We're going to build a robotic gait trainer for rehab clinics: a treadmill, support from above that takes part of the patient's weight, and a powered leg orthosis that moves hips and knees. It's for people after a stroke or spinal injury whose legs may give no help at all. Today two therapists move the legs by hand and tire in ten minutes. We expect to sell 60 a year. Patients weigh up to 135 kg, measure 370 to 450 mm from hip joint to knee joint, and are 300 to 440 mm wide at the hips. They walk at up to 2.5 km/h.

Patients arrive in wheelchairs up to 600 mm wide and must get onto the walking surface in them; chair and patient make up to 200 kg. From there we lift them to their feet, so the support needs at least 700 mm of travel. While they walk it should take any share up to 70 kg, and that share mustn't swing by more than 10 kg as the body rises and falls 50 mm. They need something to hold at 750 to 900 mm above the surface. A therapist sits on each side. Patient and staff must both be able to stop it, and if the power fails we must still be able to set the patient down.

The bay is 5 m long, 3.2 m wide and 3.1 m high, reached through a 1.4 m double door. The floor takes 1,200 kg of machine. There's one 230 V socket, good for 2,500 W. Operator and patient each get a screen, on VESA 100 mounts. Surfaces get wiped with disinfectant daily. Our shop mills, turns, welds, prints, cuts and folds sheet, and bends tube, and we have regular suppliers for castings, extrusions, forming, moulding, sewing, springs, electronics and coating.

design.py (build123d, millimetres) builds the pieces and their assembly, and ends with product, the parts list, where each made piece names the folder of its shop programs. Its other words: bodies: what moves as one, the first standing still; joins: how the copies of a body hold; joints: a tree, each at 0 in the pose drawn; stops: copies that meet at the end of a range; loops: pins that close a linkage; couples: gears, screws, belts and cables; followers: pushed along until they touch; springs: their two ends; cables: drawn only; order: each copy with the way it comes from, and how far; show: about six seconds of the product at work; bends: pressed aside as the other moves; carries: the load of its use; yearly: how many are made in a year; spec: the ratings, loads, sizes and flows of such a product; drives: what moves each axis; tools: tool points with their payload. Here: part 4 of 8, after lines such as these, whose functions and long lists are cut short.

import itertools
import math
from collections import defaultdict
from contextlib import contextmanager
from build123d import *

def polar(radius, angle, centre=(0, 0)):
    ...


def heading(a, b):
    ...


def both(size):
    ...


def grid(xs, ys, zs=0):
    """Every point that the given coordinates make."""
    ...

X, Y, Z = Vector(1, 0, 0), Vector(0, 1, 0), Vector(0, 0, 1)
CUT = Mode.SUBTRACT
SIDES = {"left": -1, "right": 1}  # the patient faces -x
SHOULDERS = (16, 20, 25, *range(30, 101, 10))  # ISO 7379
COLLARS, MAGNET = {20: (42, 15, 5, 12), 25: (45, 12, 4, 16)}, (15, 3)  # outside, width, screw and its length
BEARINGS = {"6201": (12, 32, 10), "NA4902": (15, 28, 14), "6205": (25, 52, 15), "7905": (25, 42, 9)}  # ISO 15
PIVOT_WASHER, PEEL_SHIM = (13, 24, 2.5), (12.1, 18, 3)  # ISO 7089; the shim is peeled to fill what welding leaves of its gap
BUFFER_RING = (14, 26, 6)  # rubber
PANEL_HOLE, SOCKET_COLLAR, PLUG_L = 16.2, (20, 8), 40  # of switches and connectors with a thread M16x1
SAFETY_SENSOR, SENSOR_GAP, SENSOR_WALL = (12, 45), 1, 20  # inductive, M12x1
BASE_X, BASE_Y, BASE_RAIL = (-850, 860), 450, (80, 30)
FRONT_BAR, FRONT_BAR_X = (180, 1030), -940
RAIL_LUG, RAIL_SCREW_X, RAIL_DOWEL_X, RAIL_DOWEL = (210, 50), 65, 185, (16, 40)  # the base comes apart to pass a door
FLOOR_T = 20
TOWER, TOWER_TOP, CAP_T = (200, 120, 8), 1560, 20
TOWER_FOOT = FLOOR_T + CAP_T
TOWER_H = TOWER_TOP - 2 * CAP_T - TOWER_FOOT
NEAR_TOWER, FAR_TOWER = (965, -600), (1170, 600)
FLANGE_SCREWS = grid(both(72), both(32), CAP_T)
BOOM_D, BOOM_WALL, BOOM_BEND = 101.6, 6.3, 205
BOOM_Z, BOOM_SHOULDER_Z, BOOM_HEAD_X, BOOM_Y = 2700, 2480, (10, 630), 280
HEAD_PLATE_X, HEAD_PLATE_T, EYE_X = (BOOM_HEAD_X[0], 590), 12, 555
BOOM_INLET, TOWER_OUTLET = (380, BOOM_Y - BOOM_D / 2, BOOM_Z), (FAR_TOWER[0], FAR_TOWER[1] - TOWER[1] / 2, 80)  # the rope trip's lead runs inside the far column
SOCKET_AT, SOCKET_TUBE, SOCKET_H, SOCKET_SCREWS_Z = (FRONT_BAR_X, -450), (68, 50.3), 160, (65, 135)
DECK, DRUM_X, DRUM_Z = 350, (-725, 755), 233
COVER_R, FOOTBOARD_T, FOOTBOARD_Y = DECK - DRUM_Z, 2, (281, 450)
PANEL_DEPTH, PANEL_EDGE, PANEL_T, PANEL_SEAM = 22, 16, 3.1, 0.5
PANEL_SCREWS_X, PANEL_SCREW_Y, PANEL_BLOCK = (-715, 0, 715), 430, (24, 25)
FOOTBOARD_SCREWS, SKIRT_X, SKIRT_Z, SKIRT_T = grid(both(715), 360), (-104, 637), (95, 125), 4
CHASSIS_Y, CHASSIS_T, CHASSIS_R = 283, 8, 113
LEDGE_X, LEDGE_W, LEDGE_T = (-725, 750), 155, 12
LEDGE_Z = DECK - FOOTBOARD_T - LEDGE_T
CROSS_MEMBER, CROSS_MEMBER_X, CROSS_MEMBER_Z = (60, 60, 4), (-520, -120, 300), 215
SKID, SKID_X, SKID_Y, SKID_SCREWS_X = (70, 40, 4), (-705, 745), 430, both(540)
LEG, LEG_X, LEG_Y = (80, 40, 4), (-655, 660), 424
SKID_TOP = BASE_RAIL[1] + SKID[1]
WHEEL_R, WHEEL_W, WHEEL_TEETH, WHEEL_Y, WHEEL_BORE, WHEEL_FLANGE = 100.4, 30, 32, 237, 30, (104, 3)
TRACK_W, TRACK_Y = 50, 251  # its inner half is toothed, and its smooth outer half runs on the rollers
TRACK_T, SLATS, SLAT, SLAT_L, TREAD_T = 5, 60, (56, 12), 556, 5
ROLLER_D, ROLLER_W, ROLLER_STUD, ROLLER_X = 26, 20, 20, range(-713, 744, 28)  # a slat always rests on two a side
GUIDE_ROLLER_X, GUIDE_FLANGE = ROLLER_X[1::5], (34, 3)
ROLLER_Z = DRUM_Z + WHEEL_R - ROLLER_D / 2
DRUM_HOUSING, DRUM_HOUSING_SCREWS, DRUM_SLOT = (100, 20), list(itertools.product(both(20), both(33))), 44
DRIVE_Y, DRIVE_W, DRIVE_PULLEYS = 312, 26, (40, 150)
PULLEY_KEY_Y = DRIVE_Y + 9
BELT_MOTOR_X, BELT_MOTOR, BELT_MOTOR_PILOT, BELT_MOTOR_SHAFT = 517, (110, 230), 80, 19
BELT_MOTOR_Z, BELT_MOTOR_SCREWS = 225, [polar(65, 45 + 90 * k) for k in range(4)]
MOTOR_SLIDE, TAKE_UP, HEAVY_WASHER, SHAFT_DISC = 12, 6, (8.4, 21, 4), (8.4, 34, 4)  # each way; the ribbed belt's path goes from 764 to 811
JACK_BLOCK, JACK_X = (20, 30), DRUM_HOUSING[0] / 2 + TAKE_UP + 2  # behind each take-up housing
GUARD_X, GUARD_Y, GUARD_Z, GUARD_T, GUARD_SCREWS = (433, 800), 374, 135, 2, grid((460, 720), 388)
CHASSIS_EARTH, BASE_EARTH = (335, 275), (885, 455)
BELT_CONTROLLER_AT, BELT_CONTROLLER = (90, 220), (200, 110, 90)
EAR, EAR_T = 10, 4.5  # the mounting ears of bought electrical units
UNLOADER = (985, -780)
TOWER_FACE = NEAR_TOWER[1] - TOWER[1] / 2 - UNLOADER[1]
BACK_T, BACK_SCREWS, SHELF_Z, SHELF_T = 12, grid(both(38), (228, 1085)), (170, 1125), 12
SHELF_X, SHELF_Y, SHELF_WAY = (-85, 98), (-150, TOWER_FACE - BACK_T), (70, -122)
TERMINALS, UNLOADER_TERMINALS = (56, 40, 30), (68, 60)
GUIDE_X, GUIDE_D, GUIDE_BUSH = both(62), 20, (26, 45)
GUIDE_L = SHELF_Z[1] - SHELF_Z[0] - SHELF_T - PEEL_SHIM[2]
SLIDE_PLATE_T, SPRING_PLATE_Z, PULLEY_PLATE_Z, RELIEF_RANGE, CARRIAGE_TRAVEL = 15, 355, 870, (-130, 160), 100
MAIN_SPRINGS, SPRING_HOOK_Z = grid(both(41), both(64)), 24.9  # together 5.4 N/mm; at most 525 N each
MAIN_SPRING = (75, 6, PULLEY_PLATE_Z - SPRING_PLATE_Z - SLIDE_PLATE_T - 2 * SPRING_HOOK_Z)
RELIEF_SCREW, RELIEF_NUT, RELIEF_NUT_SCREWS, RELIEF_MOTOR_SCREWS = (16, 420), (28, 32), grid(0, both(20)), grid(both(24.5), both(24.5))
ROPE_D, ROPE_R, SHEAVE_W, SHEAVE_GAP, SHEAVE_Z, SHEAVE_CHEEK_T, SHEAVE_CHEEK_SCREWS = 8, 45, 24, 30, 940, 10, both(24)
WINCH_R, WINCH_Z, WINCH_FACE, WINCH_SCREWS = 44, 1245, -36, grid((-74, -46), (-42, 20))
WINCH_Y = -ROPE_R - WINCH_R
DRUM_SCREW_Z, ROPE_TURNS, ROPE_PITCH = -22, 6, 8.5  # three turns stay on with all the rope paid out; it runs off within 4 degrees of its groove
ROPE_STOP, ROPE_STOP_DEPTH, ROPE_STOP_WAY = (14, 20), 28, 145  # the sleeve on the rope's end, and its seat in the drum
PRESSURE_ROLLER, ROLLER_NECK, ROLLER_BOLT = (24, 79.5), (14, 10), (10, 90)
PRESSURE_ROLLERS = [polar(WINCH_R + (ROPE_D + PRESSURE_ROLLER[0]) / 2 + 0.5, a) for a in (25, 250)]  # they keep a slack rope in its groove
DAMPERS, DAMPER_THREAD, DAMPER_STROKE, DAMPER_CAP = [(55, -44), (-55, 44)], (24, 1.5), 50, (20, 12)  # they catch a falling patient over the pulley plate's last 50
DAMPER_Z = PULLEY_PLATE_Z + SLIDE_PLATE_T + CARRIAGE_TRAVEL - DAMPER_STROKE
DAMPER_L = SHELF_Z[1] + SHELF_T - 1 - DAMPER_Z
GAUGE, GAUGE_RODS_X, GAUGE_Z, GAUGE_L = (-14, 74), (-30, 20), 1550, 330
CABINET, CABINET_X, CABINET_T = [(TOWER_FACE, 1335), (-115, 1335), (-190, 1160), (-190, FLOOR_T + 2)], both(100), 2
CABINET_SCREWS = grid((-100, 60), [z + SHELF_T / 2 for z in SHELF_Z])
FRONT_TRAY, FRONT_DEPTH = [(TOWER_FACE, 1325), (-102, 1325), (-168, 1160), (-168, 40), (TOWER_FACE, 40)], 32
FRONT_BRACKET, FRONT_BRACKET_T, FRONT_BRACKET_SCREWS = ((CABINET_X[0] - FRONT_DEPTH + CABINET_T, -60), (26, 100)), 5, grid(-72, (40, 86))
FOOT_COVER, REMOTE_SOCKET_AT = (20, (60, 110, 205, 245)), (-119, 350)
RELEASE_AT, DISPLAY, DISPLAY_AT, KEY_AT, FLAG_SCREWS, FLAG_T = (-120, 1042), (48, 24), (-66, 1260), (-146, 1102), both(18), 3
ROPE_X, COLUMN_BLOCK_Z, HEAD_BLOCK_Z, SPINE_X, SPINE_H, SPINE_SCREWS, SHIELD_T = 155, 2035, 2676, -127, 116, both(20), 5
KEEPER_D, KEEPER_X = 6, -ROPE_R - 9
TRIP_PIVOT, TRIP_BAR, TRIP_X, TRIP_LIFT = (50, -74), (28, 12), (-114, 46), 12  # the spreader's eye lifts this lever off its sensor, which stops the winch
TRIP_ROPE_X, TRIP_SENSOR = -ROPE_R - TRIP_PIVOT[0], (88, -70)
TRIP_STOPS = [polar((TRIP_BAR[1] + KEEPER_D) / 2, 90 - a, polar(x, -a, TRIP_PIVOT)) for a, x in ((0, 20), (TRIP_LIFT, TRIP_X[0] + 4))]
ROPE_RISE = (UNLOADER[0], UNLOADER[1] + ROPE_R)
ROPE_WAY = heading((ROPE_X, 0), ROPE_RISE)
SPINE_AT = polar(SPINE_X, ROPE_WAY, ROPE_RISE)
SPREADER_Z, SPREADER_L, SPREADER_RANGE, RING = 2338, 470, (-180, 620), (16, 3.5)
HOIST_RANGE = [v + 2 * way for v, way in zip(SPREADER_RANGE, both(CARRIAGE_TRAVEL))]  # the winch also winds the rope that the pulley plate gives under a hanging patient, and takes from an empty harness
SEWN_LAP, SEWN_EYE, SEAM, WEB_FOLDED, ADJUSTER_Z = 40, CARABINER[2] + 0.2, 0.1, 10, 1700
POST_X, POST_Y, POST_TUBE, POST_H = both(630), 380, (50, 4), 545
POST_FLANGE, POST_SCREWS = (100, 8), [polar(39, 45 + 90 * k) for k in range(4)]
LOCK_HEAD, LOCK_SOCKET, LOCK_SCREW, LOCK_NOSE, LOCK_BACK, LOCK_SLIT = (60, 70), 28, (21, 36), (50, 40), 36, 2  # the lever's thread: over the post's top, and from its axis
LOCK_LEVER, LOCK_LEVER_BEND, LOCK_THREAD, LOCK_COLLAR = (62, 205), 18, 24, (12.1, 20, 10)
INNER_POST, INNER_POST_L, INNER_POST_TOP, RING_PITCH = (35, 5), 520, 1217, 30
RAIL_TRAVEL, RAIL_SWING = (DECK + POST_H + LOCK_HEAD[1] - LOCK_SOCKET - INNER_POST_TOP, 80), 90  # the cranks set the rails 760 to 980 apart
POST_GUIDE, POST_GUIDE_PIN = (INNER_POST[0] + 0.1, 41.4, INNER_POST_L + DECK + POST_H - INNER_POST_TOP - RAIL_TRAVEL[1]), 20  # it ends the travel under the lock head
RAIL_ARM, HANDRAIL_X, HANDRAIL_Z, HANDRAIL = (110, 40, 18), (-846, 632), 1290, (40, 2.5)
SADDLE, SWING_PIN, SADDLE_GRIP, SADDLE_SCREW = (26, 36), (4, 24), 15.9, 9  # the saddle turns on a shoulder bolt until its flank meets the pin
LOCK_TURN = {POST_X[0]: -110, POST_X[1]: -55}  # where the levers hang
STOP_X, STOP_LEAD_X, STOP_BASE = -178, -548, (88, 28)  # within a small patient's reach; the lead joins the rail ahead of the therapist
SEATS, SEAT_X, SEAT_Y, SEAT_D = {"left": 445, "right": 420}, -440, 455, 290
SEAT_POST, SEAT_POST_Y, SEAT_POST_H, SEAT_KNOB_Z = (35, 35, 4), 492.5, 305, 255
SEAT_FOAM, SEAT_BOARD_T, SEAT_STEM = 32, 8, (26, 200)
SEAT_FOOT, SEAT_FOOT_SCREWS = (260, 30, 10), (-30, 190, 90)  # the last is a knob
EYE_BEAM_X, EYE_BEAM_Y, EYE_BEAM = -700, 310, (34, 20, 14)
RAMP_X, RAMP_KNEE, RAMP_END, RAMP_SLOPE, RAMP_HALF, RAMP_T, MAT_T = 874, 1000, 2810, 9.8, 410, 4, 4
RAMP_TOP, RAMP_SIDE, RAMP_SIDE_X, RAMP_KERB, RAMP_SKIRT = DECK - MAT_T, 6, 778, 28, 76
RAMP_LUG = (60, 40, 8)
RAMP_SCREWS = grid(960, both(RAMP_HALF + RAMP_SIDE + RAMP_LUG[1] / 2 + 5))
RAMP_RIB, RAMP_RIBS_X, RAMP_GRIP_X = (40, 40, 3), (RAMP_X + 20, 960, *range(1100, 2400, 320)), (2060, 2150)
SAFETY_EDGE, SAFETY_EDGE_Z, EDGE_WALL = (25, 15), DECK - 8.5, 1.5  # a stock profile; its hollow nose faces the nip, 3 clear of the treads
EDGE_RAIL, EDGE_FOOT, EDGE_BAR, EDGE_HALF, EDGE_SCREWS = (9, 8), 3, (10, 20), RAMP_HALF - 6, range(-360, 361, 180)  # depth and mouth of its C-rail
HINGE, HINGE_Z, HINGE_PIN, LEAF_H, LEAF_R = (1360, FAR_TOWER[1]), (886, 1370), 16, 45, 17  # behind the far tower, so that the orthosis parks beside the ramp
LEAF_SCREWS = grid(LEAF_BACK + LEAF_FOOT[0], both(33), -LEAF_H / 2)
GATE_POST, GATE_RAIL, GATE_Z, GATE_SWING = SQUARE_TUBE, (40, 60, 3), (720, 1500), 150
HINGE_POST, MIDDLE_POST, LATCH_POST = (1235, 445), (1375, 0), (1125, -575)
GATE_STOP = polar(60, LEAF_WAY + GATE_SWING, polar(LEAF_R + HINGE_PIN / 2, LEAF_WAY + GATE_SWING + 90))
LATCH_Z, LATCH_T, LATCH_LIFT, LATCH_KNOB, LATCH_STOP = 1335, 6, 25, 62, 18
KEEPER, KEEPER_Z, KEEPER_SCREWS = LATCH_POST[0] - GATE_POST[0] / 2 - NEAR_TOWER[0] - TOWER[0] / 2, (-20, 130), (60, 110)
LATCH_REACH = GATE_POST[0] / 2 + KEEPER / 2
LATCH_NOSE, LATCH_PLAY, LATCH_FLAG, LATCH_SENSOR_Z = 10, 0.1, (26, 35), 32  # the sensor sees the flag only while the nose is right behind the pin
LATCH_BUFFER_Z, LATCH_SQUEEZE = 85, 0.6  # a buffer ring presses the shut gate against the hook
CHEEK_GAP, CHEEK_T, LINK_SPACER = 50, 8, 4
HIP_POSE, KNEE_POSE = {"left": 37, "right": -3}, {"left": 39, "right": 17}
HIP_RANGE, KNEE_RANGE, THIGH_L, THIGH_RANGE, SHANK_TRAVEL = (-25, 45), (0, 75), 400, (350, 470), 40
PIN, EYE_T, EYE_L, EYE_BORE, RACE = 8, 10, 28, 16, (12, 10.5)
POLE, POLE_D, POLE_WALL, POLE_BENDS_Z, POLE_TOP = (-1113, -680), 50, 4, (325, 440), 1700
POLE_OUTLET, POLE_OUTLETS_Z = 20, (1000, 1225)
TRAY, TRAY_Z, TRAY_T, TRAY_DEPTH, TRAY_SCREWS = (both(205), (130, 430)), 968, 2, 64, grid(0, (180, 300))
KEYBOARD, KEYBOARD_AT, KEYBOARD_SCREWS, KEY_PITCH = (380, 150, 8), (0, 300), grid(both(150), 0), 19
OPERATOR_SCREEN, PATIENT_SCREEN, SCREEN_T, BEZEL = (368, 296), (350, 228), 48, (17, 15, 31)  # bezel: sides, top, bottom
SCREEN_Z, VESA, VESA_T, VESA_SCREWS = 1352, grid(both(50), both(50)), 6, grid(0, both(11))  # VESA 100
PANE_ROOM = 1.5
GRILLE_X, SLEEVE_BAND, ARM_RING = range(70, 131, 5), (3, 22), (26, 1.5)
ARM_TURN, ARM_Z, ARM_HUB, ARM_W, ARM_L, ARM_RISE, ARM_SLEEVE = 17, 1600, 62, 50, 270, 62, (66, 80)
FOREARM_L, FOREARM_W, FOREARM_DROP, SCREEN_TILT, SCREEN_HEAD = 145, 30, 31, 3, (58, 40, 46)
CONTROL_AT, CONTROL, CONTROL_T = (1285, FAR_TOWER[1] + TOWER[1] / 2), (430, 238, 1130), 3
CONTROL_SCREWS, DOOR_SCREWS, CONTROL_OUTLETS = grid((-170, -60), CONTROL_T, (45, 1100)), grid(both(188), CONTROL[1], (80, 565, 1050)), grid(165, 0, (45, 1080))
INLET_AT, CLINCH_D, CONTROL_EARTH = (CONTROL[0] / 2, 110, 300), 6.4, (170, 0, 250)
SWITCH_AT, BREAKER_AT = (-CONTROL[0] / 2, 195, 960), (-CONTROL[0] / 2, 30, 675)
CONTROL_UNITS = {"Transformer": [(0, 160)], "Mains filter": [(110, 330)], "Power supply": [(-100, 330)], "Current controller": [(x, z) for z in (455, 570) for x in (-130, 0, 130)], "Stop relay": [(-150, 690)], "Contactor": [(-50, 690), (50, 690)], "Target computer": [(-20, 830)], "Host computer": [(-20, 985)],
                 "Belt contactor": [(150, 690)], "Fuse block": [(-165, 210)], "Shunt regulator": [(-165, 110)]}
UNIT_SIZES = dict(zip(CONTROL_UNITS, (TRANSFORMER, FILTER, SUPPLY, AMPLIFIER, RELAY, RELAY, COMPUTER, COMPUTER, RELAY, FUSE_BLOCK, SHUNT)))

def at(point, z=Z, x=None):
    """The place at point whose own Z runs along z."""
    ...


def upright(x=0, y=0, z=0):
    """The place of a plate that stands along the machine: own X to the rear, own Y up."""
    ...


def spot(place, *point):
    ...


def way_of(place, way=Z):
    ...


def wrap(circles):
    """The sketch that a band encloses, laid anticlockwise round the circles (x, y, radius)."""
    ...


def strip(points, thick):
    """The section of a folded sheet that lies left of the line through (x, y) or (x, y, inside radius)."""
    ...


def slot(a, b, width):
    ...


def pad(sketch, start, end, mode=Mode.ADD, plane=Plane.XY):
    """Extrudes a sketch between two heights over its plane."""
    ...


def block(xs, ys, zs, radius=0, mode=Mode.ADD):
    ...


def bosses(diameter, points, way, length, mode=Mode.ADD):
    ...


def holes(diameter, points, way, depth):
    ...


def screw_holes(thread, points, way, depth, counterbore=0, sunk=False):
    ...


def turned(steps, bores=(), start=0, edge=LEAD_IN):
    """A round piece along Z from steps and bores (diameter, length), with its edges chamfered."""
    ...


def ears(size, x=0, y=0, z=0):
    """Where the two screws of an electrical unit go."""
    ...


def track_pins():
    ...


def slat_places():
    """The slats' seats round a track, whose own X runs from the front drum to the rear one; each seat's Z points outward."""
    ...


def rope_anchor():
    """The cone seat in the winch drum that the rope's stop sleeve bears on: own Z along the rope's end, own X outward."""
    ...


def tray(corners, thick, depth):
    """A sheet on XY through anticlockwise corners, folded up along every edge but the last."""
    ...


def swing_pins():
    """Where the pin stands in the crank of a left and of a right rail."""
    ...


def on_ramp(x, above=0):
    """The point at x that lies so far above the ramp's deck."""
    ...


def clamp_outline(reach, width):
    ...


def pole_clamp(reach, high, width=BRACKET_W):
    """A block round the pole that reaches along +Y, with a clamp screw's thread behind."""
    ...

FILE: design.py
def make_arm_sleeve():
    width, high = ARM_SLEEVE
    with BuildPart() as p:
        pad(clamp_outline(ARM_HUB, width + 2 * SLEEVE_BAND[0]), -high / 2, SLEEVE_BAND[1] - high / 2)
        pole_clamp(ARM_HUB, high, width)
        holes(10, [(0, ARM_HUB)], -Y, 27)
    return p.part


def make_pole_cap():
    deep = POLE_TOP - ARM_Z - ARM_SLEEVE[1] / 2
    with BuildPart() as p:
        turned([(ARM_SLEEVE[0], deep - 13), (ARM_SLEEVE[0] + 6, 22)], [(POLE_D + 0.3, deep + 1), (POLE_OUTLET, 2 * POLE_WALL)])
        holes(8, [(0, 0, deep / 2)], -Y, POLE_D)
    return p.part


def make_screen_arm():
    with BuildPart() as p:
        pad(wrap([(0, 0, 42), (ARM_L, 0, 29)]), 0, ARM_W)
        pad(slot((60, 0), (ARM_L - 50, 0), 50), 0, ARM_W - 6, CUT)
        for x in (0, ARM_L):  # the seams of the pivots' caps
            pad(Pos(x, 0) * Face(Wire.make_circle(ARM_RING[0]), [Wire.make_circle(ARM_RING[0] - 3.2)]), ARM_W - ARM_RING[1], ARM_W, CUT)
        screw_holes(10, grid((0, ARM_L), 0, ARM_W), -Z, ARM_W, 10)
    return p.part


def make_screen_forearm():
    with BuildPart() as p:
        pad(wrap([(0, 0, 29), (FOREARM_L, 0, SCREEN_HEAD[2] / 2)]), -FOREARM_W, 0)
        holes(10, [(0, 0)], -Z, FOREARM_W)
        screw_holes(10, [(FOREARM_L, 0, -FOREARM_W)], Z, FOREARM_W, 10)
    return p.part


def make_screen_head():
    reach, wide, high = SCREEN_HEAD
    with BuildPart() as p:
        pad(wrap([(0, 0, high / 2), (reach - 3, 3 - high / 2, 3), (reach - 3, high / 2 - 3, 3)]), 0, wide)
        holes(10, [(0, 0)], Z, 27)
        holes(6, [(reach, y, wide / 2) for _, y, _ in VESA_SCREWS], -X, 19)
    return p.part


def make_vesa_plate():
    with BuildPart() as p:
        block(both(59), both(59), (0, VESA_T), 9)
        screw_holes(4, VESA, Z, VESA_T)
        screw_holes(6, [(x, y, VESA_T) for x, y, _ in VESA_SCREWS], -Z, VESA_T, sunk=True)
    return p.part


def make_screen(width, high, speakers=False, deep=SCREEN_T):
    with BuildPart() as p:
        block(both(130), both(100), (0, deep - 22), 14)
        fillet(p.edges().group_by(Axis.Z)[0], 10)
        block(both(width / 2), both(high / 2), (deep - 22, deep), 7)
        fillet(p.edges().group_by(Axis.Z)[-1], 3)
        block(both(width / 2 - BEZEL[0]), (BEZEL[2] - high / 2, high / 2 - BEZEL[1]), (deep - 5, deep), mode=CUT)
        pad(Sketch([slot((x, 66), (x, 84), 3) for x in range(-100, 101, 10)]), 0, 2, CUT)
        if speakers:
            chin = (BEZEL[2] - high) / 2
            pad(Sketch([slot((s * x, chin - 5), (s * x, chin + 5), 2) for x in GRILLE_X for s in both(1)]), deep - 1.5, deep, CUT)
            bosses(7, grid(range(-40, 41, 20), chin, deep), Z, 1)
        holes(4, VESA, Z, 9)
    return p.part


def make_screen_glass(width, high):
    with BuildPart() as p:
        block(both(width / 2 - BEZEL[0] - PANE_ROOM), (BEZEL[2] + PANE_ROOM - high / 2, high / 2 - BEZEL[1] - PANE_ROOM), (SCREEN_T - 5, SCREEN_T - 2))
    return p.part


def make_keyboard_tray():
    (left, right), (rear, front) = TRAY
    with BuildPart() as p:
        tray([(right, rear), (right, front), (left, front), (left, rear)], TRAY_T, TRAY_DEPTH)
        screw_holes(6, TRAY_SCREWS, Z, TRAY_T)
        screw_holes(4, [(KEYBOARD_AT[0] + x, KEYBOARD_AT[1]) for x, *_ in KEYBOARD_SCREWS], Z, TRAY_T)
    return p.part


def make_keyboard():
    width, deep, high = KEYBOARD
    with BuildPart() as p:
        block(both(width / 2), both(deep / 2), (0, high), 8)
        with Locations((-35, 0, high)), GridLocations(KEY_PITCH, KEY_PITCH, 15, 6):
            Box(15, 15, 6)
        with Locations((150, 10, high - 2)):
            Cone(20, 12, 10)
        holes(4, KEYBOARD_SCREWS, Z, 7)
        holes(14, [(x - KEYBOARD_AT[0], KEYBOARD_AT[1] - y) for x, y, _ in TRAY_SCREWS], Z, 4)
    return p.part


# ---- Control cabinet

def unit_studs():
    return [(u, 0, z) for name, places in CONTROL_UNITS.items() for x, z in places for u, *_ in ears(UNIT_SIZES[name], x)]


def make_control_cabinet():
    width, deep, high = CONTROL
    half = [(width / 2, 0, CONTROL_T), (width / 2, deep, CONTROL_T), (width / 2 - 38, deep)]
    with BuildPart() as p:
        pad(strip([*((-x, *rest) for x, *rest in half[::-1]), *half], CONTROL_T), 0, high)
        screw_holes(8, CONTROL_SCREWS, -Y, CONTROL_T)
        holes(CLINCH_D, DOOR_SCREWS, -Y, CONTROL_T)
        holes(5, [*unit_studs(), CONTROL_EARTH], Y, CONTROL_T)
        holes(50, CONTROL_OUTLETS, Y, CONTROL_T)
        holes(30, [INLET_AT], -X, CONTROL_T)
        holes(PANEL_HOLE, [SWITCH_AT, BREAKER_AT], X, CONTROL_T)
        holes(CLINCH_D, [(INLET_AT[0], INLET_AT[1] + y, INLET_AT[2]) for y in both(24)], -X, CONTROL_T)
    return p.part


def make_control_door():
    width, deep, high = CONTROL
    with BuildPart() as p:
        pad(strip([(0, high + 3), (deep, high + 3, CABINET_T), (deep, 2)], CABINET_T), *both(width / 2))
        screw_holes(5, [(y, z, x) for x, y, z in DOOR_SCREWS], X, CABINET_T)
        pad(Sketch([slot((z + k, -120), (z + k, 120), 5) for z in (120, 960) for k in range(0, 71, 14)]), deep, deep + CABINET_T, CUT, Plane.YZ)  # vents
    return p.part


def make_clinch_stud():
    with BuildPart() as p:  # its ribbed head, sunk into the sheet
        turned([(5.08, CONTROL_T), (5, 16 - CONTROL_T)], edge=0.2)
    return p.part


def make_clinch_nut():
    with BuildPart() as p:
        turned([(9, 3), (CLINCH_D + 0.08, CONTROL_T)], [(5, CONTROL_T + 3)], start=-CONTROL_T - 3, edge=0.2)
    return p.part


def make_grommet(hole, wall):
    with BuildPart() as p:
        turned([(hole + 4, 2), (hole, wall), (hole + 4, 2)], [(hole - 6, wall + 4)], start=-2)
    return p.part


def make_mains_inlet():
    with BuildPart() as p:
        block(both(32), both(20), (0, 4), 8)
        turned([(29.6, 38)], [(0, 18), (22, 20)], start=-28)
        screw_holes(5, grid(both(24), 0), Z, 4)
    return p.part


def make_mains_switch():
    with BuildPart() as p:
        turned([(14, 14), (16, 10), (48, 5), (34, 8)], start=-24)
        block(both(4), both(20), (5, 24), 3)
    return p.part


# ======== Where each copy goes, in the order of assembly

PLACES, BODIES, JOINS, STEPS = defaultdict(list), defaultdict(list, frame=[]), [], [[]]
JOINTS, STOPS, LOOPS, COUPLES, FOLLOWERS, DRIVES, SPRINGS, CABLES = [], [], [], [], [], [], [], []


def copy_of(name, body, place):
    PLACES[name].append(place)
    BODIES[body].append(f"{name}-{len(PLACES[name])}")
    return BODIES[body][-1]


def join(kind, copies, others):
    """Joins copies to one other, or to as many others pair by pair."""
    copies, others = ([c] if isinstance(c, str) else c for c in (copies, others))
    JOINS.extend([a, b, kind] for a, b in zip(copies, itertools.cycle(others)))


def step(copies, way, travel=80, then=None):
    if isinstance(way, str):
        words = {"in_place": way}
    elif then is None:
        words = {"from": [round(v, 6) for v in way], "travel": travel}
    else:
        words = {"path": [[v * travel for v in way], list(then)]}
    STEPS[-1].append({"put": copies, **words})


def put(name, body, places, way=None, own=Z, travel=80, then=None, **joins):
    """Fits copies, which come from way, or else along their own axis, after the move then; joins: kind = the copies that they are joined to."""
    single, steps, copies = isinstance(places, Location), defaultdict(list), []
    for place in [places] if single else places:
        copies.append(copy_of(name, body, place))
        steps[way if isinstance(way, str) else tuple(round(v, 6) for v in (way_of(place, own) if way is None else way))].append(copies[-1])
    for key, names in steps.items():
        step(names, key, travel, then)
    for kind, others in joins.items():
        join(kind, *((others, copies) if single and not isinstance(others, str) else (copies, others)))
    return copies[0] if single else copies


def unit(parts, place, own=Z, travel=80):
    """Fits the parts (name, body) of one bought unit together."""
    copies = [copy_of(name, body, place * offset[0] if offset else place) for name, body, *offset in parts]
    step(copies, way_of(place, own), travel)
    return copies


def screws(kind, d, length, body, place, points, way=-Z, x=None, sunk=0):
    """Drives screws along way at points of a place, which lie sunk so deep."""
    return put(f"{kind} M{d}x{length}", body, [place * at(p, -way, x) for p in points], travel=length + sunk + 2)


def bearing(size, place, housing, shaft, own=Z):
    """Fits a ball bearing whose rings belong to two bodies."""
    return unit([(f"Bearing {size} outer ring", housing), (f"Bearing {size} inner ring", shaft)], place, own, 60)


def collar(d, body, place, rod, way, travel):
    """A slit collar, drawn shut on a rod."""
    size = COLLARS[d]
    with aside(f"collar {len(PLACES[f'Stop collar {d}']) + 1} of {d}", way, travel):
        copy = put(f"Stop collar {d}", body, place, clamp=rod)
        screws("Cap screw", *size[2:], body, place, [((d + size[0]) / 4, 5, size[1] / 2)], -Y, sunk=12)
    return copy


def magnetic(name, place, steel, magnets=0):
    """A unit that clings to steel by the magnets along its back."""
    with aside(f"{name.lower()} {len(PLACES[name]) + 1}", way_of(place), 40):
        case = put(name, "frame", place)
        put("Magnet", "frame", [place * Pos(p) for p in grid(0, magnets)], own=-Z, glue=case, magnet=steel)


def panel_part(name, body, place, wall, behind=45):
    """A switch or socket through a wall, with its nut behind; a socket gets its plug."""
    put(name, body, place, travel=45)
    put("Panel nut", body, place * at((0, 0, -wall), -Z, X), travel=10 if name == "Panel socket" else behind)
    if name == "Panel socket":
        put("Cable plug", body, place, travel=15)


def safety_sensor(target, wall):
    """An inductive sensor that looks along -Z at a target, locked by its nut on a face so far from it."""
    put("Safety sensor", "frame", target * Pos(0, 0, SENSOR_GAP), travel=wall + 5)
    put("Sensor nut", "frame", target * Pos(0, 0, wall), travel=SAFETY_SENSOR[1] + 5 - wall)


def needle_bearing(place, housing, shaft, eye):
    """Presses a needle bearing into an eye; its inner ring belongs to the bolt's body."""
    join("press", unit([("Needle cup", housing, Pos(0, 0, -EYE_T / 2)), ("Needle inner ring", shaft, Pos(0, 0, -RACE[1] / 2))], place)[0], eye)


def bolt(d, grip, body, place, then=None):
    """A shoulder bolt of the longest standard length within its grip, about the middle of a place, with its nut."""
    length = max(v for v in SHOULDERS if v <= grip)
    copy = put(f"Shoulder bolt {d}x{length}", body, place * Pos(0, 0, grip / 2), travel=length + d + 5, then=then)
    put(f"Lock nut M{d - 2}", body, place * at((0, 0, -grip / 2), -Z), travel=d + 5, then=then)
    return copy


def cheek_bolt(body, place):
    """A link's pivot through two cheeks, with a washer on each."""
    face = CHEEK_GAP / 2 + CHEEK_T
    put("Washer M12", body, [place * at((0, 0, s * face), s * Z) for s in both(1)], travel=10)
    bolt(12, 2 * (face + PIVOT_WASHER[2]), body, place)


@contextmanager
def aside(name, way, travel=150, path=None):
    """What is fitted inside is built on a bench, and then put in as one."""
    STEPS.append([])
    yield
    steps = STEPS.pop()
    STEPS[-1] += [{"group": name, "steps": steps}, {"put": ["@" + name], **({"path": path} if path else {"in_place": way} if isinstance(way, str) else {"from": list(way), "travel": travel})}]


def joint(name, kind, on, moves, point, axis, limits=None, ends=(), **words):
    """A joint; ends: the two copies that meet at each end of its range."""
    JOINTS.append({"name": name, "type": kind, "on": on, "moves": moves, "at": list(point), "axis": list(axis), **({"range": list(limits)} if limits else {}), **words})
    STOPS.extend({"joint": name, "at": value, "between": list(pair)} for value, pair in zip(limits or (), ends))


WORLD = Location()

# ---- Base frame: floor plate, towers and front bar are MAG welded each by itself, and bolted together in the room

lug_places = [[at((x, s * (BASE_Y - BASE_RAIL[0] / 2), BASE_RAIL[1] / 2), s * Y, inward) for s in both(1)] for x, inward in zip(BASE_X, (X, -X))]


def rail_lugs(places, host):
    lugs = put("Rail lug", "frame", places, Z, weld=host)
    put("Dowel 16x40", "frame", [p * Pos(RAIL_DOWEL_X, 0, -RAIL_DOWEL[1] / 2) for p in places], press=lugs)


with aside("portal", Z):  # it is bolted lying on its back, and stood up
    rail_lugs(lug_places[1], put("Floor plate", "frame", WORLD))
    for name, tower in (("Near tower", NEAR_TOWER), ("Far tower", FAR_TOWER)):
        with aside(name.lower(), Z):
            put("Tower cap", "frame", [at((*tower, TOWER_FOOT), -Z, X), Pos(*tower, TOWER_FOOT + TOWER_H)], weld=put(name, "frame", Pos(*tower)))
        screws("Sunk screw", 12, 40, "frame", Pos(*tower, -CAP_T), FLANGE_SCREWS, Z)
for s, (front_lug, rear_lug) in zip(both(1), zip(*lug_places)):
    put("Base rail", "frame", at((0, s * BASE_Y, BASE_RAIL[1] / 2), s * Z, X), s * Y)
    if s < 0:
        with aside("front bar", Y, 40):
            front_bar = put("Front bar", "frame", Pos(FRONT_BAR_X, 0, 0))
            put("Console socket", "frame", Pos(*SOCKET_AT, BASE_RAIL[1]), weld=front_bar)
            rail_lugs(lug_places[0], front_bar)
    for lug in (front_lug, rear_lug):
        screws("Sunk screw", 12, 100, "frame", lug, [(RAIL_SCREW_X, 0, BASE_RAIL[0])])

# ---- Treadmill

with aside("treadmill", Z, 300):
    plates = [put("Chassis plate", "frame", upright(y=-CHASSIS_Y))]
    members = put("Cross member", "frame", [upright(x, 0, CROSS_MEMBER_Z) for x in CROSS_MEMBER_X], Y, weld=plates)
    plates.append(put("Chassis plate", "frame", upright(y=CHASSIS_Y + CHASSIS_T), Y, weld=members))
    for s, plate in zip(both(1), plates):
        ledge = put("Ledge", "frame", at((0, s * POST_Y, LEDGE_Z + LEDGE_T / 2), s * Z, X), s * Y, weld=plate)
        legs = put("Chassis leg", "frame", [Pos(x, s * LEG_Y, SKID_TOP) for x in LEG_X], -Z, weld=ledge)
        skid = put("Skid", "frame", at((0, s * SKID_Y, SKID_TOP - SKID[1] / 2), X, Y), -Z, weld=legs)
        put("Rivet nut", "frame", [at((SEAT_X + x, s * (SKID_Y + SKID[0] / 2), SKID_TOP - SKID[1] / 2), s * Y) for x in SEAT_FOOT_SCREWS], crimp=skid)
        put("Toe guard", "frame", [at((x, s * (SKID_Y + SKID[0] / 2 + 1.5), DRUM_Z), -e * Y, e * X) for x, e in zip(DRUM_X, (1, -1))], s * Y, weld=skid)
        put("Jack block", "frame", at((DRUM_X[0] + JACK_X, s * (CHASSIS_Y + CHASSIS_T), DRUM_Z), s * Y, X), travel=30, weld=plate)
        put("Guide roller", "frame", [at((x, s * CHASSIS_Y, ROLLER_Z), -s * Y) for x in GUIDE_ROLLER_X], travel=22)
        put("Track roller", "frame", [at((x, s * CHASSIS_Y, ROLLER_Z), -s * Y) for x in ROLLER_X if x not in GUIDE_ROLLER_X], travel=22)
        put("Lock nut M10", "frame", [at((x, s * (CHASSIS_Y + CHASSIS_T), ROLLER_Z), s * Y) for x in ROLLER_X], travel=15)
    motor_place = upright(BELT_MOTOR_X, -CHASSIS_Y, BELT_MOTOR_Z)
    belt_motor = unit([("Belt motor", "frame"), ("Belt motor rotor", "belt rotor")], motor_place, -Z, 100)
    screws("Cap screw", 8, 20, "frame", motor_place * Pos(0, 0, CHASSIS_T), BELT_MOTOR_SCREWS)
    controller_place = upright(BELT_CONTROLLER_AT[0], CHASSIS_Y, BELT_CONTROLLER_AT[1])
    screws("Button screw", 5, 10, "frame", upright(y=CHASSIS_Y + CHASSIS_T), [CHASSIS_EARTH], Z)
    put("Belt controller", "frame", controller_place)
    screws("Cap screw", 5, 12, "frame", controller_place, ears(BELT_CONTROLLER, z=EAR_T))
    wheels = {}
    for name, x in zip(("front drum", "rear drum"), DRUM_X):
        axle = upright(x, 0, DRUM_Z)
        with aside(name, math.copysign(1, x) * X, 240):
            shaft = put(f"{name.capitalize()} shaft", name, axle)
            put("Key 8x7x18", name, [axle * Pos(WHEEL_BORE / 2, 0, y) for y in both(WHEEL_Y)], own=X, press=shaft)
            wheels[name] = put("Drum wheel", name, [axle * at((0, 0, s * WHEEL_Y), -s * Z, X) for s in both(1)], own=-Z, travel=110, press=shaft)
        for s in both(1):
            face = at((x, s * (CHASSIS_Y + CHASSIS_T), DRUM_Z), s * Y, X)
            put("Wheel spacer", name, at((x, s * (WHEEL_Y + WHEEL_W / 2), DRUM_Z), s * Y), travel=65)
            join("press", bearing("6205", face, "frame", name)[1], shaft)
            if (name, s) == ("rear drum", -1):
                put("Pulley spacer", name, face * Pos(0, 0, BEARINGS["6205"][2]), travel=35)
                put("Key 8x7x18", name, axle * Pos(BEARINGS["6205"][0] / 2, 0, PULLEY_KEY_Y), own=X, press=shaft)
            if name == "rear drum":
                put("Drum bearing housing", "frame", face)
                screws("Cap screw", 8, 20, "frame", face * Pos(0, 0, DRUM_HOUSING[1] - 8), DRUM_HOUSING_SCREWS, sunk=8)
            else:
                put("Take-up housing", "frame", face)
                put("Heavy washer", "frame", [face * Pos(*point, DRUM_HOUSING[1]) for point in DRUM_HOUSING_SCREWS], travel=10)
                screws("Cap screw", 8, 35, "frame", face * Pos(0, 0, DRUM_HOUSING[1] + HEAVY_WASHER[2]), DRUM_HOUSING_SCREWS)
                screws("Set screw", 8, 50, "frame", face, [(DRUM_HOUSING[0] / 2 + 50, 0, JACK_BLOCK[0] / 2)], -X)
                put("Lock nut M8", "frame", face * at((JACK_X + JACK_BLOCK[0], 0, JACK_BLOCK[0] / 2), X), travel=40)
    drum_pulley = put("Drum pulley", "rear drum", axle * Pos(0, 0, DRIVE_Y), travel=40, then=200 * X)
    put("Shaft disc", "rear drum", axle * Pos(0, 0, DRIVE_Y + DRIVE_W), travel=10)
    join("glue", screws("Cap screw", 8, 20, "rear drum", axle, [(0, 0, DRIVE_Y + DRIVE_W + SHAFT_DISC[2])]), shaft)  # thread locker
    flywheel_place = upright(BELT_MOTOR_X, -DRIVE_Y, BELT_MOTOR_Z)
    flywheel = put("Flywheel", "belt rotor", flywheel_place)
    screws("Set screw", 8, 10, "belt rotor", flywheel_place, [(BELT_MOTOR_SHAFT / 2 + 8.5, 0, DRIVE_W + 7)], -X)
    drive_belt = put("Drive belt", "frame", flywheel_place * Pos(0, 0, DRIVE_W / 2) * Rot(0, 0, heading((BELT_MOTOR_X, BELT_MOTOR_Z), (DRUM_X[1], DRUM_Z))), "wound")
    with aside("drive guard", None, path=[[0, 0, -1], [-400, 0, 0], [0, -200, 0]]):
        put("Guard end", "frame", at((GUARD_X[0], 0, 0), X, Y), -X, weld=put("Drive guard", "frame", WORLD))
    screws("Button screw", 6, 12, "frame", WORLD, [(x, -y, LEDGE_Z - GUARD_T) for x, y, _ in GUARD_SCREWS], Z)
    track_places = [at((DRUM_X[0], y, DRUM_Z), -Y, X) for y in both(-TRACK_Y)]
    tracks = put("Toothed track", "frame", track_places, "threaded")
    for track, place, s in zip(tracks, track_places, both(1)):
        put("Track pin", "frame", [place * Pos(p) for p in track_pins()], s * Y, travel=TRACK_W + 5, press=track)
    slat_seats = [upright(DRUM_X[0], 0, DRUM_Z) * p for p in slat_places()]
    slats = put("Slat", "frame", slat_seats, travel=30)
    put("Cap screw M4x16", "frame", [p * Pos(0, y, SLAT[1]) for p in slat_seats for y in both(TRACK_Y)], travel=20)
    put("Tread", "frame", [p * Pos(0, 0, SLAT[1]) for p in slat_seats], travel=20, glue=slats)
    footboards = {side: put(f"{side.capitalize()} footboard", "frame", upright(y=s * POST_Y), s * Y, travel=220) for side, s in SIDES.items()}
for s in both(1):
    put("Cap screw M10x30", "frame", [Pos(x, s * SKID_Y, BASE_RAIL[1] + SKID[2]) for x in SKID_SCREWS_X], travel=SKID[1] + 30, then=200 * s * Y)
for side, s in SIDES.items():
    with aside(f"{side} side panel", s * Y, 40):
        side_panel = put("Side panel", "frame", at((0, s * (FOOTBOARD_Y[1] + PANEL_SEAM), DRUM_Z), s * Y, X))
        put("Panel block", "frame", [at((x, s * PANEL_SCREW_Y, LEDGE_Z), Z, s * X) for x in PANEL_SCREWS_X], -s * Y, glue=side_panel)
        put("Panel skirt", "frame", upright(y=s * (FOOTBOARD_Y[1] + PANEL_SEAM - SEAM - SKIRT_T / 2)), -s * Y, glue=side_panel)
    screws("Button screw", 6, 30, "frame", WORLD, grid(PANEL_SCREWS_X, s * PANEL_SCREW_Y, DECK))
    screws("Button screw", 6, 12, "frame", WORLD, [(x, s * y, DECK) for x, y, _ in FOOTBOARD_SCREWS])

joint("belt", "hinge", "frame", "rear drum", (DRUM_X[1], 0, DRUM_Z), Y)
joint("front drum", "hinge", "frame", "front drum", (DRUM_X[0], 0, DRUM_Z), Y)
joint("belt rotor", "hinge", "frame", "belt rotor", spot(motor_place), Y)
COUPLES.append({"follows": "front drum", "drive": "belt", "between": [wheels["front drum"][0], wheels["rear drum"][0]], "belt": tracks[0]})
COUPLES.append({"follows": "belt rotor", "drive": "belt", "between": [flywheel, drum_pulley], "belt": drive_belt})
DRIVES.append({"joint": "belt", "by": belt_motor, "rated": 25, "peak": 60, "speed": 480, "brake": True})  # 1.4 Nm through 5:1 and 3.75:1; at most 3 km/h

# ---- Boom


def sheave(name, on, place, way, cheek, axle=None, filler="Sheave spacer", travel=110):
    """A rope sheave on two bearings, between cheeks of that thickness."""
    with aside(name, way, travel):
        wheel = put("Sheave", name, place)
        for s in both(1):
            join("press", bearing("6201", place * at((0, 0, s * (SHEAVE_W / 2 - BEARINGS["6201"][2])), s * Z), name, on)[0], wheel)
            if s < 0:
                put("Sheave sleeve", on, place * Pos(0, 0, BEARINGS["6201"][2] - SHEAVE_W / 2))
    for spacer, s in zip(("Sheave spacer", filler), both(1)):
        put(spacer, on, place * at((0, 0, s * SHEAVE_W / 2), s * Z), way, travel=travel - 30)
    length = SHEAVE_GAP + 2 * cheek
    if axle:
        put(axle, on, place * Pos(0, 0, length / 2))
        put("Lock nut M10", on, place * at((0, 0, -length / 2), -Z), travel=17)
    else:
        bolt(12, length, on, place, 110 * way)
    joint(name, "hinge", on, name, spot(place), way_of(place))


column_block, head_block = (Pos(*point) * Rot(0, 0, ROPE_WAY) * upright() for point in ((*ROPE_RISE, COLUMN_BLOCK_Z), (ROPE_X, 0, HEAD_BLOCK_Z)))
with aside("boom", Z):
    boom_tubes, trip_stops = [], []
    for name, tower, way in (("Near boom tube", NEAR_TOWER, -Y), ("Far boom tube", FAR_TOWER, Y)):
        boom_tubes.append(put(name, "frame", Pos(*tower, TOWER_TOP), way))
        put("Column flange", "frame", Pos(*tower, TOWER_TOP - CAP_T), -Z, weld=boom_tubes[-1])
    join("weld", *boom_tubes)
    head_plate = put("Head plate", "frame", Pos(0, 0, BOOM_Z + BOOM_D / 2), weld=boom_tubes)
    head_cheeks = put("Head cheek", "frame", [head_block * Pos(ROPE_R, 0, z) for z in both((SHEAVE_GAP + SHIELD_T) / 2)], -Z, weld=head_plate)
    for x, y in ((KEEPER_X, 0), *TRIP_STOPS):
        trip_stops.append(put("Rope keeper", "frame", head_block * Pos(ROPE_R + x, y), travel=42, weld=head_cheeks))
    put("Block lug", "frame", [Pos(*SPINE_AT, COLUMN_BLOCK_Z + z) * Rot(0, 0, heading(SPINE_AT, NEAR_TOWER)) for z in (-SPINE_H / 2 - 8, SPINE_H / 2)], own=-X, weld=boom_tubes[0])
for tower in (NEAR_TOWER, FAR_TOWER):
    screws("Sunk screw", 12, 40, "frame", Pos(*tower, TOWER_TOP - CAP_T), FLANGE_SCREWS)
put("Rescue eye", "frame", at((EYE_X, 0, BOOM_Z + BOOM_D / 2), -Z, Y))
put("Pole grommet", "frame", [at(BOOM_INLET, Y), at(TOWER_OUTLET, Y)], -Y, travel=20, snap=[boom_tubes[1], "Far tower-1"])
with aside("column block", way_of(column_block)):
    put("Block spine", "frame", column_block * Pos(SPINE_X, 0))
    for s in both(1):
        put("Block shield", "frame", column_block * Pos(0, 0, s * (SHEAVE_GAP + SHIELD_T) / 2), own=s * Z)
        screws("Button screw", 6, 12, "frame", column_block, grid(SPINE_X, SPINE_SCREWS, s * (SHEAVE_GAP / 2 + SHIELD_T)), -s * Z)
    sheave("column sheave", "frame", column_block * at((-ROPE_R, 0, 0), -Z), Z, SHIELD_T)
for s in both(1):
    screws("Cap screw", 10, 30, "frame", WORLD, [(*SPINE_AT, COLUMN_BLOCK_Z + s * (SPINE_H / 2 + 8))], -s * Z)
sheave("head sheave", "frame", head_block * Pos(ROPE_R, 0), -Z, SHIELD_T, filler="Peel shim", travel=160)
trip_place = head_block * Pos(ROPE_R, 0) * Pos(*TRIP_PIVOT)
with aside("rope trip", -Z, 40):
    trip_lever = put("Trip lever", "rope trip", trip_place)
    put("Buffer ring", "rope trip", trip_place * at((TRIP_ROPE_X, -TRIP_BAR[1] / 2, 0), -Y), glue=trip_lever)
put("Dowel 8x45", "frame", trip_place * Pos(0, 0, -22.5), press=head_cheeks)
trip_sensor = head_block * Pos(ROPE_R, 0) * at((*TRIP_SENSOR, -TRIP_BAR[0] / 2), -Z)
safety_sensor(trip_sensor, (SHEAVE_GAP - TRIP_BAR[0]) / 2 + SHIELD_T)
joint("rope trip", "hinge", "frame", "rope trip", spot(trip_place), -way_of(trip_place), (0, TRIP_LIFT), [(trip_lever, pin) for pin in trip_stops[1:]], holds_by="load")

# ---- Unloader

unloader = Pos(*UNLOADER)
shelf_tops = [z + SHELF_T for z in SHELF_Z]


def facing(x):
    """The unloader's cross plane at x: own X along y, own Y up."""
    return unloader * at((x, 0, 0), X, Y)

with aside("unloader", -Y, 300):
    unloader_back = put("Unloader back", "frame", unloader * upright(y=TOWER_FACE))
    for name, z in zip(("Lower shelf", "Upper shelf"), SHELF_Z):
        put(name, "frame", unloader * Pos(0, 0, z), -Y, weld=unloader_back)
    with aside("spring pack", -Y, 280):
        slide_plates, guide_bushes = [], []
        for name, z, flag in (("Spring plate", SPRING_PLATE_Z, "Relief flag"), ("Pulley plate", PULLEY_PLATE_Z, "Position flag")):
            body, inward = name.lower(), Z if z == SPRING_PLATE_Z else -Z
            middle = unloader * at((0, 0, z + SLIDE_PLATE_T / 2), inward, X)
            with aside(body, Z, 40):
                slide_plates.append(put(name, body, unloader * Pos(0, 0, z)))
                guide_bushes += put("Guide bush", body, [unloader * at((x, 0, z + SLIDE_PLATE_T + 4), -Z) for x in GUIDE_X], Z, press=slide_plates[-1])
                put("Spring eye", body, [middle * Pos(x, y, SLIDE_PLATE_T / 2) for x, y, _ in MAIN_SPRINGS])
                put(flag, body, facing(SHELF_X[0] - 3 - FLAG_T), -X)
                screws("Button screw", 5, 10, body, unloader, grid(SHELF_X[0] - 3 - FLAG_T, FLAG_SCREWS, z + SLIDE_PLATE_T / 2), X)
                if z == PULLEY_PLATE_Z:
                    put("Sheave cheek", body, [facing(x) * Pos(0, SHEAVE_Z) for x in (-SHEAVE_GAP / 2 - SHEAVE_CHEEK_T, SHEAVE_GAP / 2)], Z)
                    screws("Cap screw", 6, 30, body, unloader, grid(both((SHEAVE_GAP + SHEAVE_CHEEK_T) / 2), SHEAVE_CHEEK_SCREWS, z), Z)
                    sheave("moving sheave", body, facing(0) * Pos(0, SHEAVE_Z), Z, SHEAVE_CHEEK_T, "Load pin")
                else:
                    nut_place = unloader * Pos(0, 0, z + SLIDE_PLATE_T)
                    relief_nut = put("Relief nut", body, nut_place)
                    screws("Cap screw", 5, 20, body, nut_place * Pos(0, 0, 10), RELIEF_NUT_SCREWS)
            if z == SPRING_PLATE_Z:
                spring_feet = [unloader * Pos(x, y, z + SLIDE_PLATE_T + SPRING_HOOK_Z) for x, y, _ in MAIN_SPRINGS]
                main_springs = put("Main spring", body, spring_feet)
        collars = []
        for z, (down, up) in ((SPRING_PLATE_Z, RELIEF_RANGE), (PULLEY_PLATE_Z, both(CARRIAGE_TRAVEL))):
            for height, way in ((down - GUIDE_BUSH[1], -Z), (up, Z)):
                collars.append([collar(GUIDE_D, "frame", unloader * at((x, 0, z + SLIDE_PLATE_T + 4 + height), way), f"Guide rod-{k + 1}", Z if z + height > PULLEY_PLATE_Z else math.copysign(1, x) * X, 80) for k, x in enumerate(GUIDE_X)][0])
        put("Guide rod", "frame", [unloader * Pos(x, 0, shelf_tops[0]) for x in GUIDE_X], travel=830)
    screws("Cap screw", 8, 25, "frame", unloader, grid(GUIDE_X, 0, SHELF_Z[0]), Z)
    put("Peel shim", "frame", [unloader * Pos(x, 0, shelf_tops[0] + GUIDE_L) for x in GUIDE_X], -Y, travel=170)
    screws("Cap screw", 8, 25, "frame", unloader, grid(GUIDE_X, 0, shelf_tops[1]))
    dampers = [unit([("Damper", "frame"), ("Damper rod", f"damper {k + 1}")], unloader * Pos(*point, DAMPER_Z), travel=DAMPER_L + 10) for k, point in enumerate(DAMPERS)]
    for point in DAMPERS:
        put("Damper nut", "frame", unloader * at((*point, SHELF_Z[1]), -Z, X), travel=DAMPER_L, then=2 * point[0] * X)
    hub_place = unloader * at((*UNLOADER_TERMINALS, shelf_tops[1]), Z, Y)
    put("Unloader terminals", "frame", hub_place)
    screws("Cap screw", 5, 12, "frame", hub_place, ears(TERMINALS, z=EAR_T))
    relief_motor = unit([("Relief motor", "frame"), ("Relief screw", "relief screw", Pos(0, 0, -80))], unloader * Pos(0, 0, SHELF_Z[0]), -Z, 440)
    screws("Cap screw", 5, 20, "frame", unloader * Pos(0, 0, shelf_tops[0]), RELIEF_MOTOR_SCREWS)
    winch_place = unloader * Pos(0, WINCH_Y, WINCH_Z)
    winch = unit([("Winch motor", "frame"), ("Winch shaft", "winch drum", at((0, 0, 0), X, Y))], winch_place)
    screws("Cap screw", 8, 25, "frame", unloader * Pos(0, WINCH_Y, SHELF_Z[1]), WINCH_SCREWS, Z)
    drum_place = winch_place * at((0, 0, 0), X, Y)
    with aside("winch drum", X, 80):
        winch_drum = put("Winch drum", "winch drum", drum_place)
        put("Rope stop", "winch drum", drum_place * rope_anchor(), travel=50)
        screws("Set screw", 6, 6, "winch drum", drum_place * rope_anchor(), [(ROPE_STOP[0] / 2 + 6, 0, ROPE_STOP[1] / 4)], -X, sunk=8)
    screws("Set screw", 8, 25, "winch drum", winch_place, [(DRUM_SCREW_Z, -37.5, 0)], Y, sunk=3)
    for k, point in enumerate(PRESSURE_ROLLERS):
        body, place = f"pressure roller {k + 1}", drum_place * Pos(*point, WINCH_FACE)
        put("Pressure roller", body, place * Pos(0, 0, 0.2), travel=110)
        put("Shoulder bolt 10x90", "frame", place * Pos(0, 0, ROLLER_BOLT[1]), travel=110)
        joint(body, "hinge", "frame", body, spot(place), X)
    put("Gauge rod", "frame", [unloader * Pos(x, GAUGE[1], shelf_tops[1]) for x in GAUGE_RODS_X])
    screws("Cap screw", 6, 20, "frame", unloader, grid(GAUGE_RODS_X, GAUGE[1], SHELF_Z[1]), Z)
    put("Gauge bridge", "frame", unloader * Pos(0, 0, GAUGE_Z))
    screws("Sunk screw", 6, 20, "frame", unloader, grid(GAUGE_RODS_X, GAUGE[1], GAUGE_Z + 10))
    put("Lock nut M6", "pulley plate", unloader * Pos(*GAUGE, PULLEY_PLATE_Z + SLIDE_PLATE_T), travel=20)
    unit([("Position gauge", "frame", Pos(0, 0, GAUGE_Z + 10)), ("Gauge push rod", "pulley plate", Pos(0, 0, PULLEY_PLATE_Z + 4))], unloader * Pos(*GAUGE), travel=720)
screws("Cap screw", 8, 20, "frame", unloader * upright(y=TOWER_FACE - BACK_T), BACK_SCREWS)
cabinet_face = CABINET_X[0] - FRONT_DEPTH
with aside("unloader front", -X, 100):  # it stays on with its controls and their cables when the hood comes off
    cabinet_front = put("Cabinet front", "frame", facing(cabinet_face))
    put("Front bracket", "frame", [unloader * Pos(0, 0, z) for z in shelf_tops], X, weld=cabinet_front)
    put("Cabinet frame", "frame", facing(CABINET_X[0]), weld=cabinet_front)  # stitch welded
    put("Foot cover", "frame", facing(cabinet_face), -Y, glue=cabinet_front)
    for name, point in (("Brake release", RELEASE_AT), ("Lowering button", KEY_AT), ("Panel socket", REMOTE_SOCKET_AT)):
        panel_part(name, "frame", unloader * at((cabinet_face, *point), -X), CABINET_T)
    put("Relief display", "frame", unloader * at((cabinet_face, *DISPLAY_AT), -X, Y), snap=cabinet_front)
for z in shelf_tops:
    screws("Cap screw", 6, 16, "frame", unloader * Pos(0, 0, z + FRONT_BRACKET_T), FRONT_BRACKET_SCREWS)
with aside("unloader hood", -Y, 320):
    cabinet = put("Cabinet wrap", "frame", facing(0))
    put("Cabinet back", "frame", facing(CABINET_X[1] - CABINET_T), weld=cabinet)
screws("Button screw", 5, 10, "frame", facing(CABINET_X[1]), CABINET_SCREWS)
slope_middle = [(a + b) / 2 for a, b in zip(*CABINET[1:3])]
remote_place = unloader * at((-76, *slope_middle), (0, *polar(1, heading(*CABINET[1:3]) - 90)), X)
magnetic("Winch remote", remote_place, cabinet)

joint("relief", "slide", "frame", "spring plate", spot(nut_place), Z, RELIEF_RANGE, [(guide_bushes[0], c) for c in collars[:2]])
joint("relief screw", "hinge", "frame", "relief screw", spot(unloader, 0, 0, SHELF_Z[0]), Z)
joint("unloading", "slide", "frame", "pulley plate", spot(unloader, 0, 0, PULLEY_PLATE_Z), Z, both(CARRIAGE_TRAVEL), [(guide_bushes[2], c) for c in collars[2:]], holds_by="load")
for k, (point, pair) in enumerate(zip(DAMPERS, dampers)):
    joint(f"damper {k + 1}", "slide", "frame", f"damper {k + 1}", spot(unloader, *point, DAMPER_Z), Z, (0, DAMPER_STROKE), [pair] * 2, holds_by="load")
    FOLLOWERS.append({"joint": f"damper {k + 1}", "between": [pair[1], slide_plates[1]], "toward": -1})
joint("winch", "hinge", "frame", "winch drum", spot(winch_place), -X, [math.degrees(v / WINCH_R) for v in HOIST_RANGE])
joint("hoist", "cord", "frame", "harness", spot(head_block), -Z)
COUPLES.append({"follows": "relief screw", "drive": "relief", "ratio": -72, "between": [relief_motor[1], relief_nut], "unit": True})
COUPLES.append({"follows": "hoist", "drive": "winch", "ratio": math.radians(WINCH_R), "drum": winch_drum})
DRIVES.append({"joint": "relief", "by": relief_motor, "rated": 1470, "peak": 4000, "speed": 250, "brake": True})
DRIVES.append({"joint": "winch", "by": winch, "rated": 100, "peak": 200, "speed": 90, "brake": True})  # the gearbox's limit; 135 kg ask 64 Nm with the sheaves' friction
SPRINGS.extend({"copy": name, "from": ["spring plate", list(spot(foot))], "to": ["pulley plate", list(spot(foot, 0, 0, MAIN_SPRING[2]))]} for name, foot in zip(main_springs, spring_feet))

# ---- Ramp, handrails and seats

edge_place = upright(RAMP_X - EDGE_BAR[0], 0, SAFETY_EDGE_Z)
with aside("ramp", X, 200):
    ramp_deck = put("Ramp deck", "frame", upright())
    put("Ramp rib", "frame", [upright(x, 0, on_ramp(x)[1]) * Rot(0, 0, -RAMP_SLOPE * (x > RAMP_KNEE)) * Pos(0, -RAMP_T - RAMP_RIB[1] / 2) for x in RAMP_RIBS_X], -Z, weld=ramp_deck)
    put("Edge bar", "frame", edge_place, -X, weld=ramp_deck)
    for s, (x, y, _) in zip(both(1), RAMP_SCREWS):
        ramp_side = put("Ramp side", "frame", upright(y=s * (RAMP_HALF + RAMP_SIDE / 2)), s * Y, weld=ramp_deck)
        put("Ramp lug", "frame", at((x, y, FLOOR_T), Z, s * X), s * Y, weld=ramp_side)
    put("Ramp mat", "frame", upright(), Z, glue=ramp_deck)
    edge_rail = put("Edge rail", "frame", edge_place, -X)
    screws("Button screw", 4, 8, "frame", edge_place, grid(-EDGE_WALL, 0, EDGE_SCREWS), X)
    put("Safety edge", "frame", edge_place, -X, snap=edge_rail)
screws("Cap screw", 8, 25, "frame", Pos(0, 0, FLOOR_T + RAMP_LUG[2]), RAMP_SCREWS)
for side, s in SIDES.items():
    body, cranks, pins = f"{side} handrail", [f"{side} {end} crank" for end in ("front", "rear")], []
    for x, crank in zip(POST_X, cranks):
        foot, top = Pos(x, s * POST_Y, DECK), Pos(x, s * POST_Y, INNER_POST_TOP)
        turn = foot * Rot(0, 0, -s * LOCK_TURN[x] - heading((0, 0), (LOCK_SCREW[1], LOCK_LEVER[0])))
        head_place, lever_place = turn * at((0, 0, POST_H), Y, Z), turn * at((LOCK_SCREW[1], 0, POST_H + LOCK_SCREW[0]), Z, Y)
        with aside(f"{side} post at {x}", Z):
            put("Post tube", "frame", turn, weld=put("Post flange", "frame", foot))
        for point in POST_SCREWS:
            screws("Button screw", 8, 20, "frame", foot * Pos(0, 0, POST_FLANGE[1]), [point])
        with aside(crank, Z, 260):
            inner_post = put("Inner post", crank, top)
            arm = put("Rail arm", crank, top, weld=inner_post)
            pins.append(put("Dowel 4x24", crank, top * Pos(swing_pins()[s > 0]), press=arm))
            head = put("Lock head", "frame", head_place, -Z, travel=260)
            guide = put("Post guide", crank, top * Pos(0, 0, -INNER_POST_L), -Z, travel=130)
            put("Dowel 10x40", crank, top * upright(0, 20, POST_GUIDE_PIN - INNER_POST_L), press=inner_post)
        screws("Set screw", 8, 10, "frame", head_place, [(-LOCK_SOCKET / 2, POST_TUBE[1] - POST_TUBE[0] / 2 - 10.5)], Y, sunk=5)
        with aside(f"{crank} lever", way_of(lever_place, X), 45):
            put("Lock collar", "frame", lever_place * at((LOCK_NOSE[1] / 2, 0, 0), X), own=-Z, travel=55, weld=put("Lock lever", "frame", lever_place))
        joint(crank, "turn-slide", "frame", crank, spot(head_place), Z, holds_by=[head, inner_post], **({"range": {"slide": RAIL_TRAVEL}} if x < 0 else {}))
        if x < 0:  # the rear crank follows through the rail
            STOPS.extend({"joint": f"{crank}.slide", "at": value, "between": [head, other]} for value, other in zip(RAIL_TRAVEL, (arm, guide)))
    with aside(body, Z):
        handrail = put("Handrail", body, at((0, s * POST_Y, HANDRAIL_Z), X))
        saddles = put("Rail saddle", body, [at((x - RAIL_ARM[0], s * POST_Y, HANDRAIL_Z), X, Y) for x in POST_X], -Z, weld=handrail)
        base_top = HANDRAIL[0] / 2 + STOP_BASE[1]
        button = unit([("Stop base", body), ("Stop housing", body, Pos(0, 0, base_top)), ("Stop mushroom", body, Pos(0, 0, base_top + 36))], Pos(STOP_X, s * POST_Y, HANDRAIL_Z))
        join("clamp", button[0], handrail)
        join("snap", button[0], handrail)  # the clip springs over the rail
        put("Rail plug", body, [at((x, s * POST_Y, HANDRAIL_Z), math.copysign(1, x) * X) for x in HANDRAIL_X], press=handrail)
    pivots = [(x - RAIL_ARM[0], s * POST_Y, INNER_POST_TOP + RAIL_ARM[2] - SADDLE_GRIP) for x in POST_X]
    put("Shoulder bolt 10x16", body, [at(point, -Z) * Pos(0, 0, 16 - SADDLE_GRIP) for point in pivots], travel=35)
    screws("Set screw", 6, 6, body, Pos(0, s * (4 + 6), SADDLE_GRIP + SADDLE_SCREW), pivots, -s * Y, sunk=3)  # they lock the bolts
    joint(f"{side} rail swing", "hinge", cranks[0], body, pivots[0], s * Z, (0, RAIL_SWING), [(saddles[0], pins[0])] * 2)
    LOOPS.append({"between": [body, cranks[1]], "at": list(pivots[1]), "axis": list(Z)})
    foot = upright(SEAT_X, s * (SKID_Y + SKID[0] / 2 + SEAT_FOOT[2] / 2), SKID_TOP - SKID[1] / 2)
    post_place = Pos(SEAT_X, s * SEAT_POST_Y, BASE_RAIL[1] + 1)
    with aside(f"{side} seat post", s * Y):
        put("Seat post", "frame", post_place, s * Y, weld=put("Seat foot", "frame", foot))
    for kind, points in (("Cap screw", SEAT_FOOT_SCREWS[:-1]), ("Knob", SEAT_FOOT_SCREWS[-1])):
        screws(kind, 8, 25, "frame", foot, grid(points, 0, -s * SEAT_FOOT[2] / 2), s * Z)
    with aside(f"{side} seat", Z, 170):
        board_place = at((SEAT_X, s * SEAT_Y, SEATS[side] - SEAT_FOAM - SEAT_BOARD_T), Z, s * X)
        put("Seat stem", "frame", board_place * Pos(0, SEAT_POST_Y - SEAT_Y))
        seat_board = put("Seat board", "frame", board_place)
        screws("Sunk screw", 10, 30, "frame", board_place, [(0, SEAT_POST_Y - SEAT_Y, SEAT_BOARD_T)])
        put("Seat cushion", "frame", board_place * Pos(0, 0, SEAT_BOARD_T), glue=seat_board)
    screws("Knob", 8, 25, "frame", post_place, [(SEAT_POST[0] / 2, 0, SEAT_KNOB_Z)], -X)
    magnetic("Light barrier", at((EYE_BEAM_X, s * EYE_BEAM_Y, DECK), Z, s * X), footboards[side])

# ---- Gate

PARKED = {"winch": math.degrees(SPREADER_RANGE[0] / WINCH_R), **{f"{side} hip": HIP_RANGE[0] + 1 - HIP_POSE[side] for side in SIDES}}  # harness up to its trip, legs back in their parking straps
fixed_leaves = put("Fixed hinge leaf", "frame", [Pos(*HINGE, z) for z in HINGE_Z], X)
for z in HINGE_Z:
    screws("Cap screw", 10, 30, "frame", Pos(*HINGE, z), LEAF_SCREWS, -X)
put(f"Dowel {HINGE_PIN}x80", "frame", [Pos(*HINGE, z - 40) for z in HINGE_Z], press=fixed_leaves)
gate_stops = put(f"Dowel {HINGE_PIN}x80", "frame", [Pos(*HINGE, z - 40) * Pos(*GATE_STOP) for z in HINGE_Z], press=fixed_leaves)
latch_y = LATCH_POST[1] - GATE_POST[1] / 2
keeper_place = Pos(LATCH_POST[0] - LATCH_REACH, LATCH_POST[1], LATCH_Z)
gate_sensor = keeper_place * at((0, -GATE_POST[1] / 2 - 0.2, LATCH_SENSOR_Z), Y)
with aside("latch keeper", X):
    keeper = put("Latch keeper", "frame", keeper_place, X)
    keeper_pin = put("Dowel 10x40", "frame", upright(LATCH_POST[0] - LATCH_REACH, latch_y + 28, LATCH_Z), press=keeper)
    put("Buffer ring", "frame", keeper_place * at((KEEPER / 2 + LATCH_SQUEEZE - BUFFER_RING[2], 0, LATCH_BUFFER_Z), X), glue=keeper)
    safety_sensor(gate_sensor, SENSOR_WALL + 0.2)
screws("Cap screw", 8, 35, "frame", keeper_place, grid(KEEPER / 2 - 13, 0, KEEPER_SCREWS), -X, sunk=13)
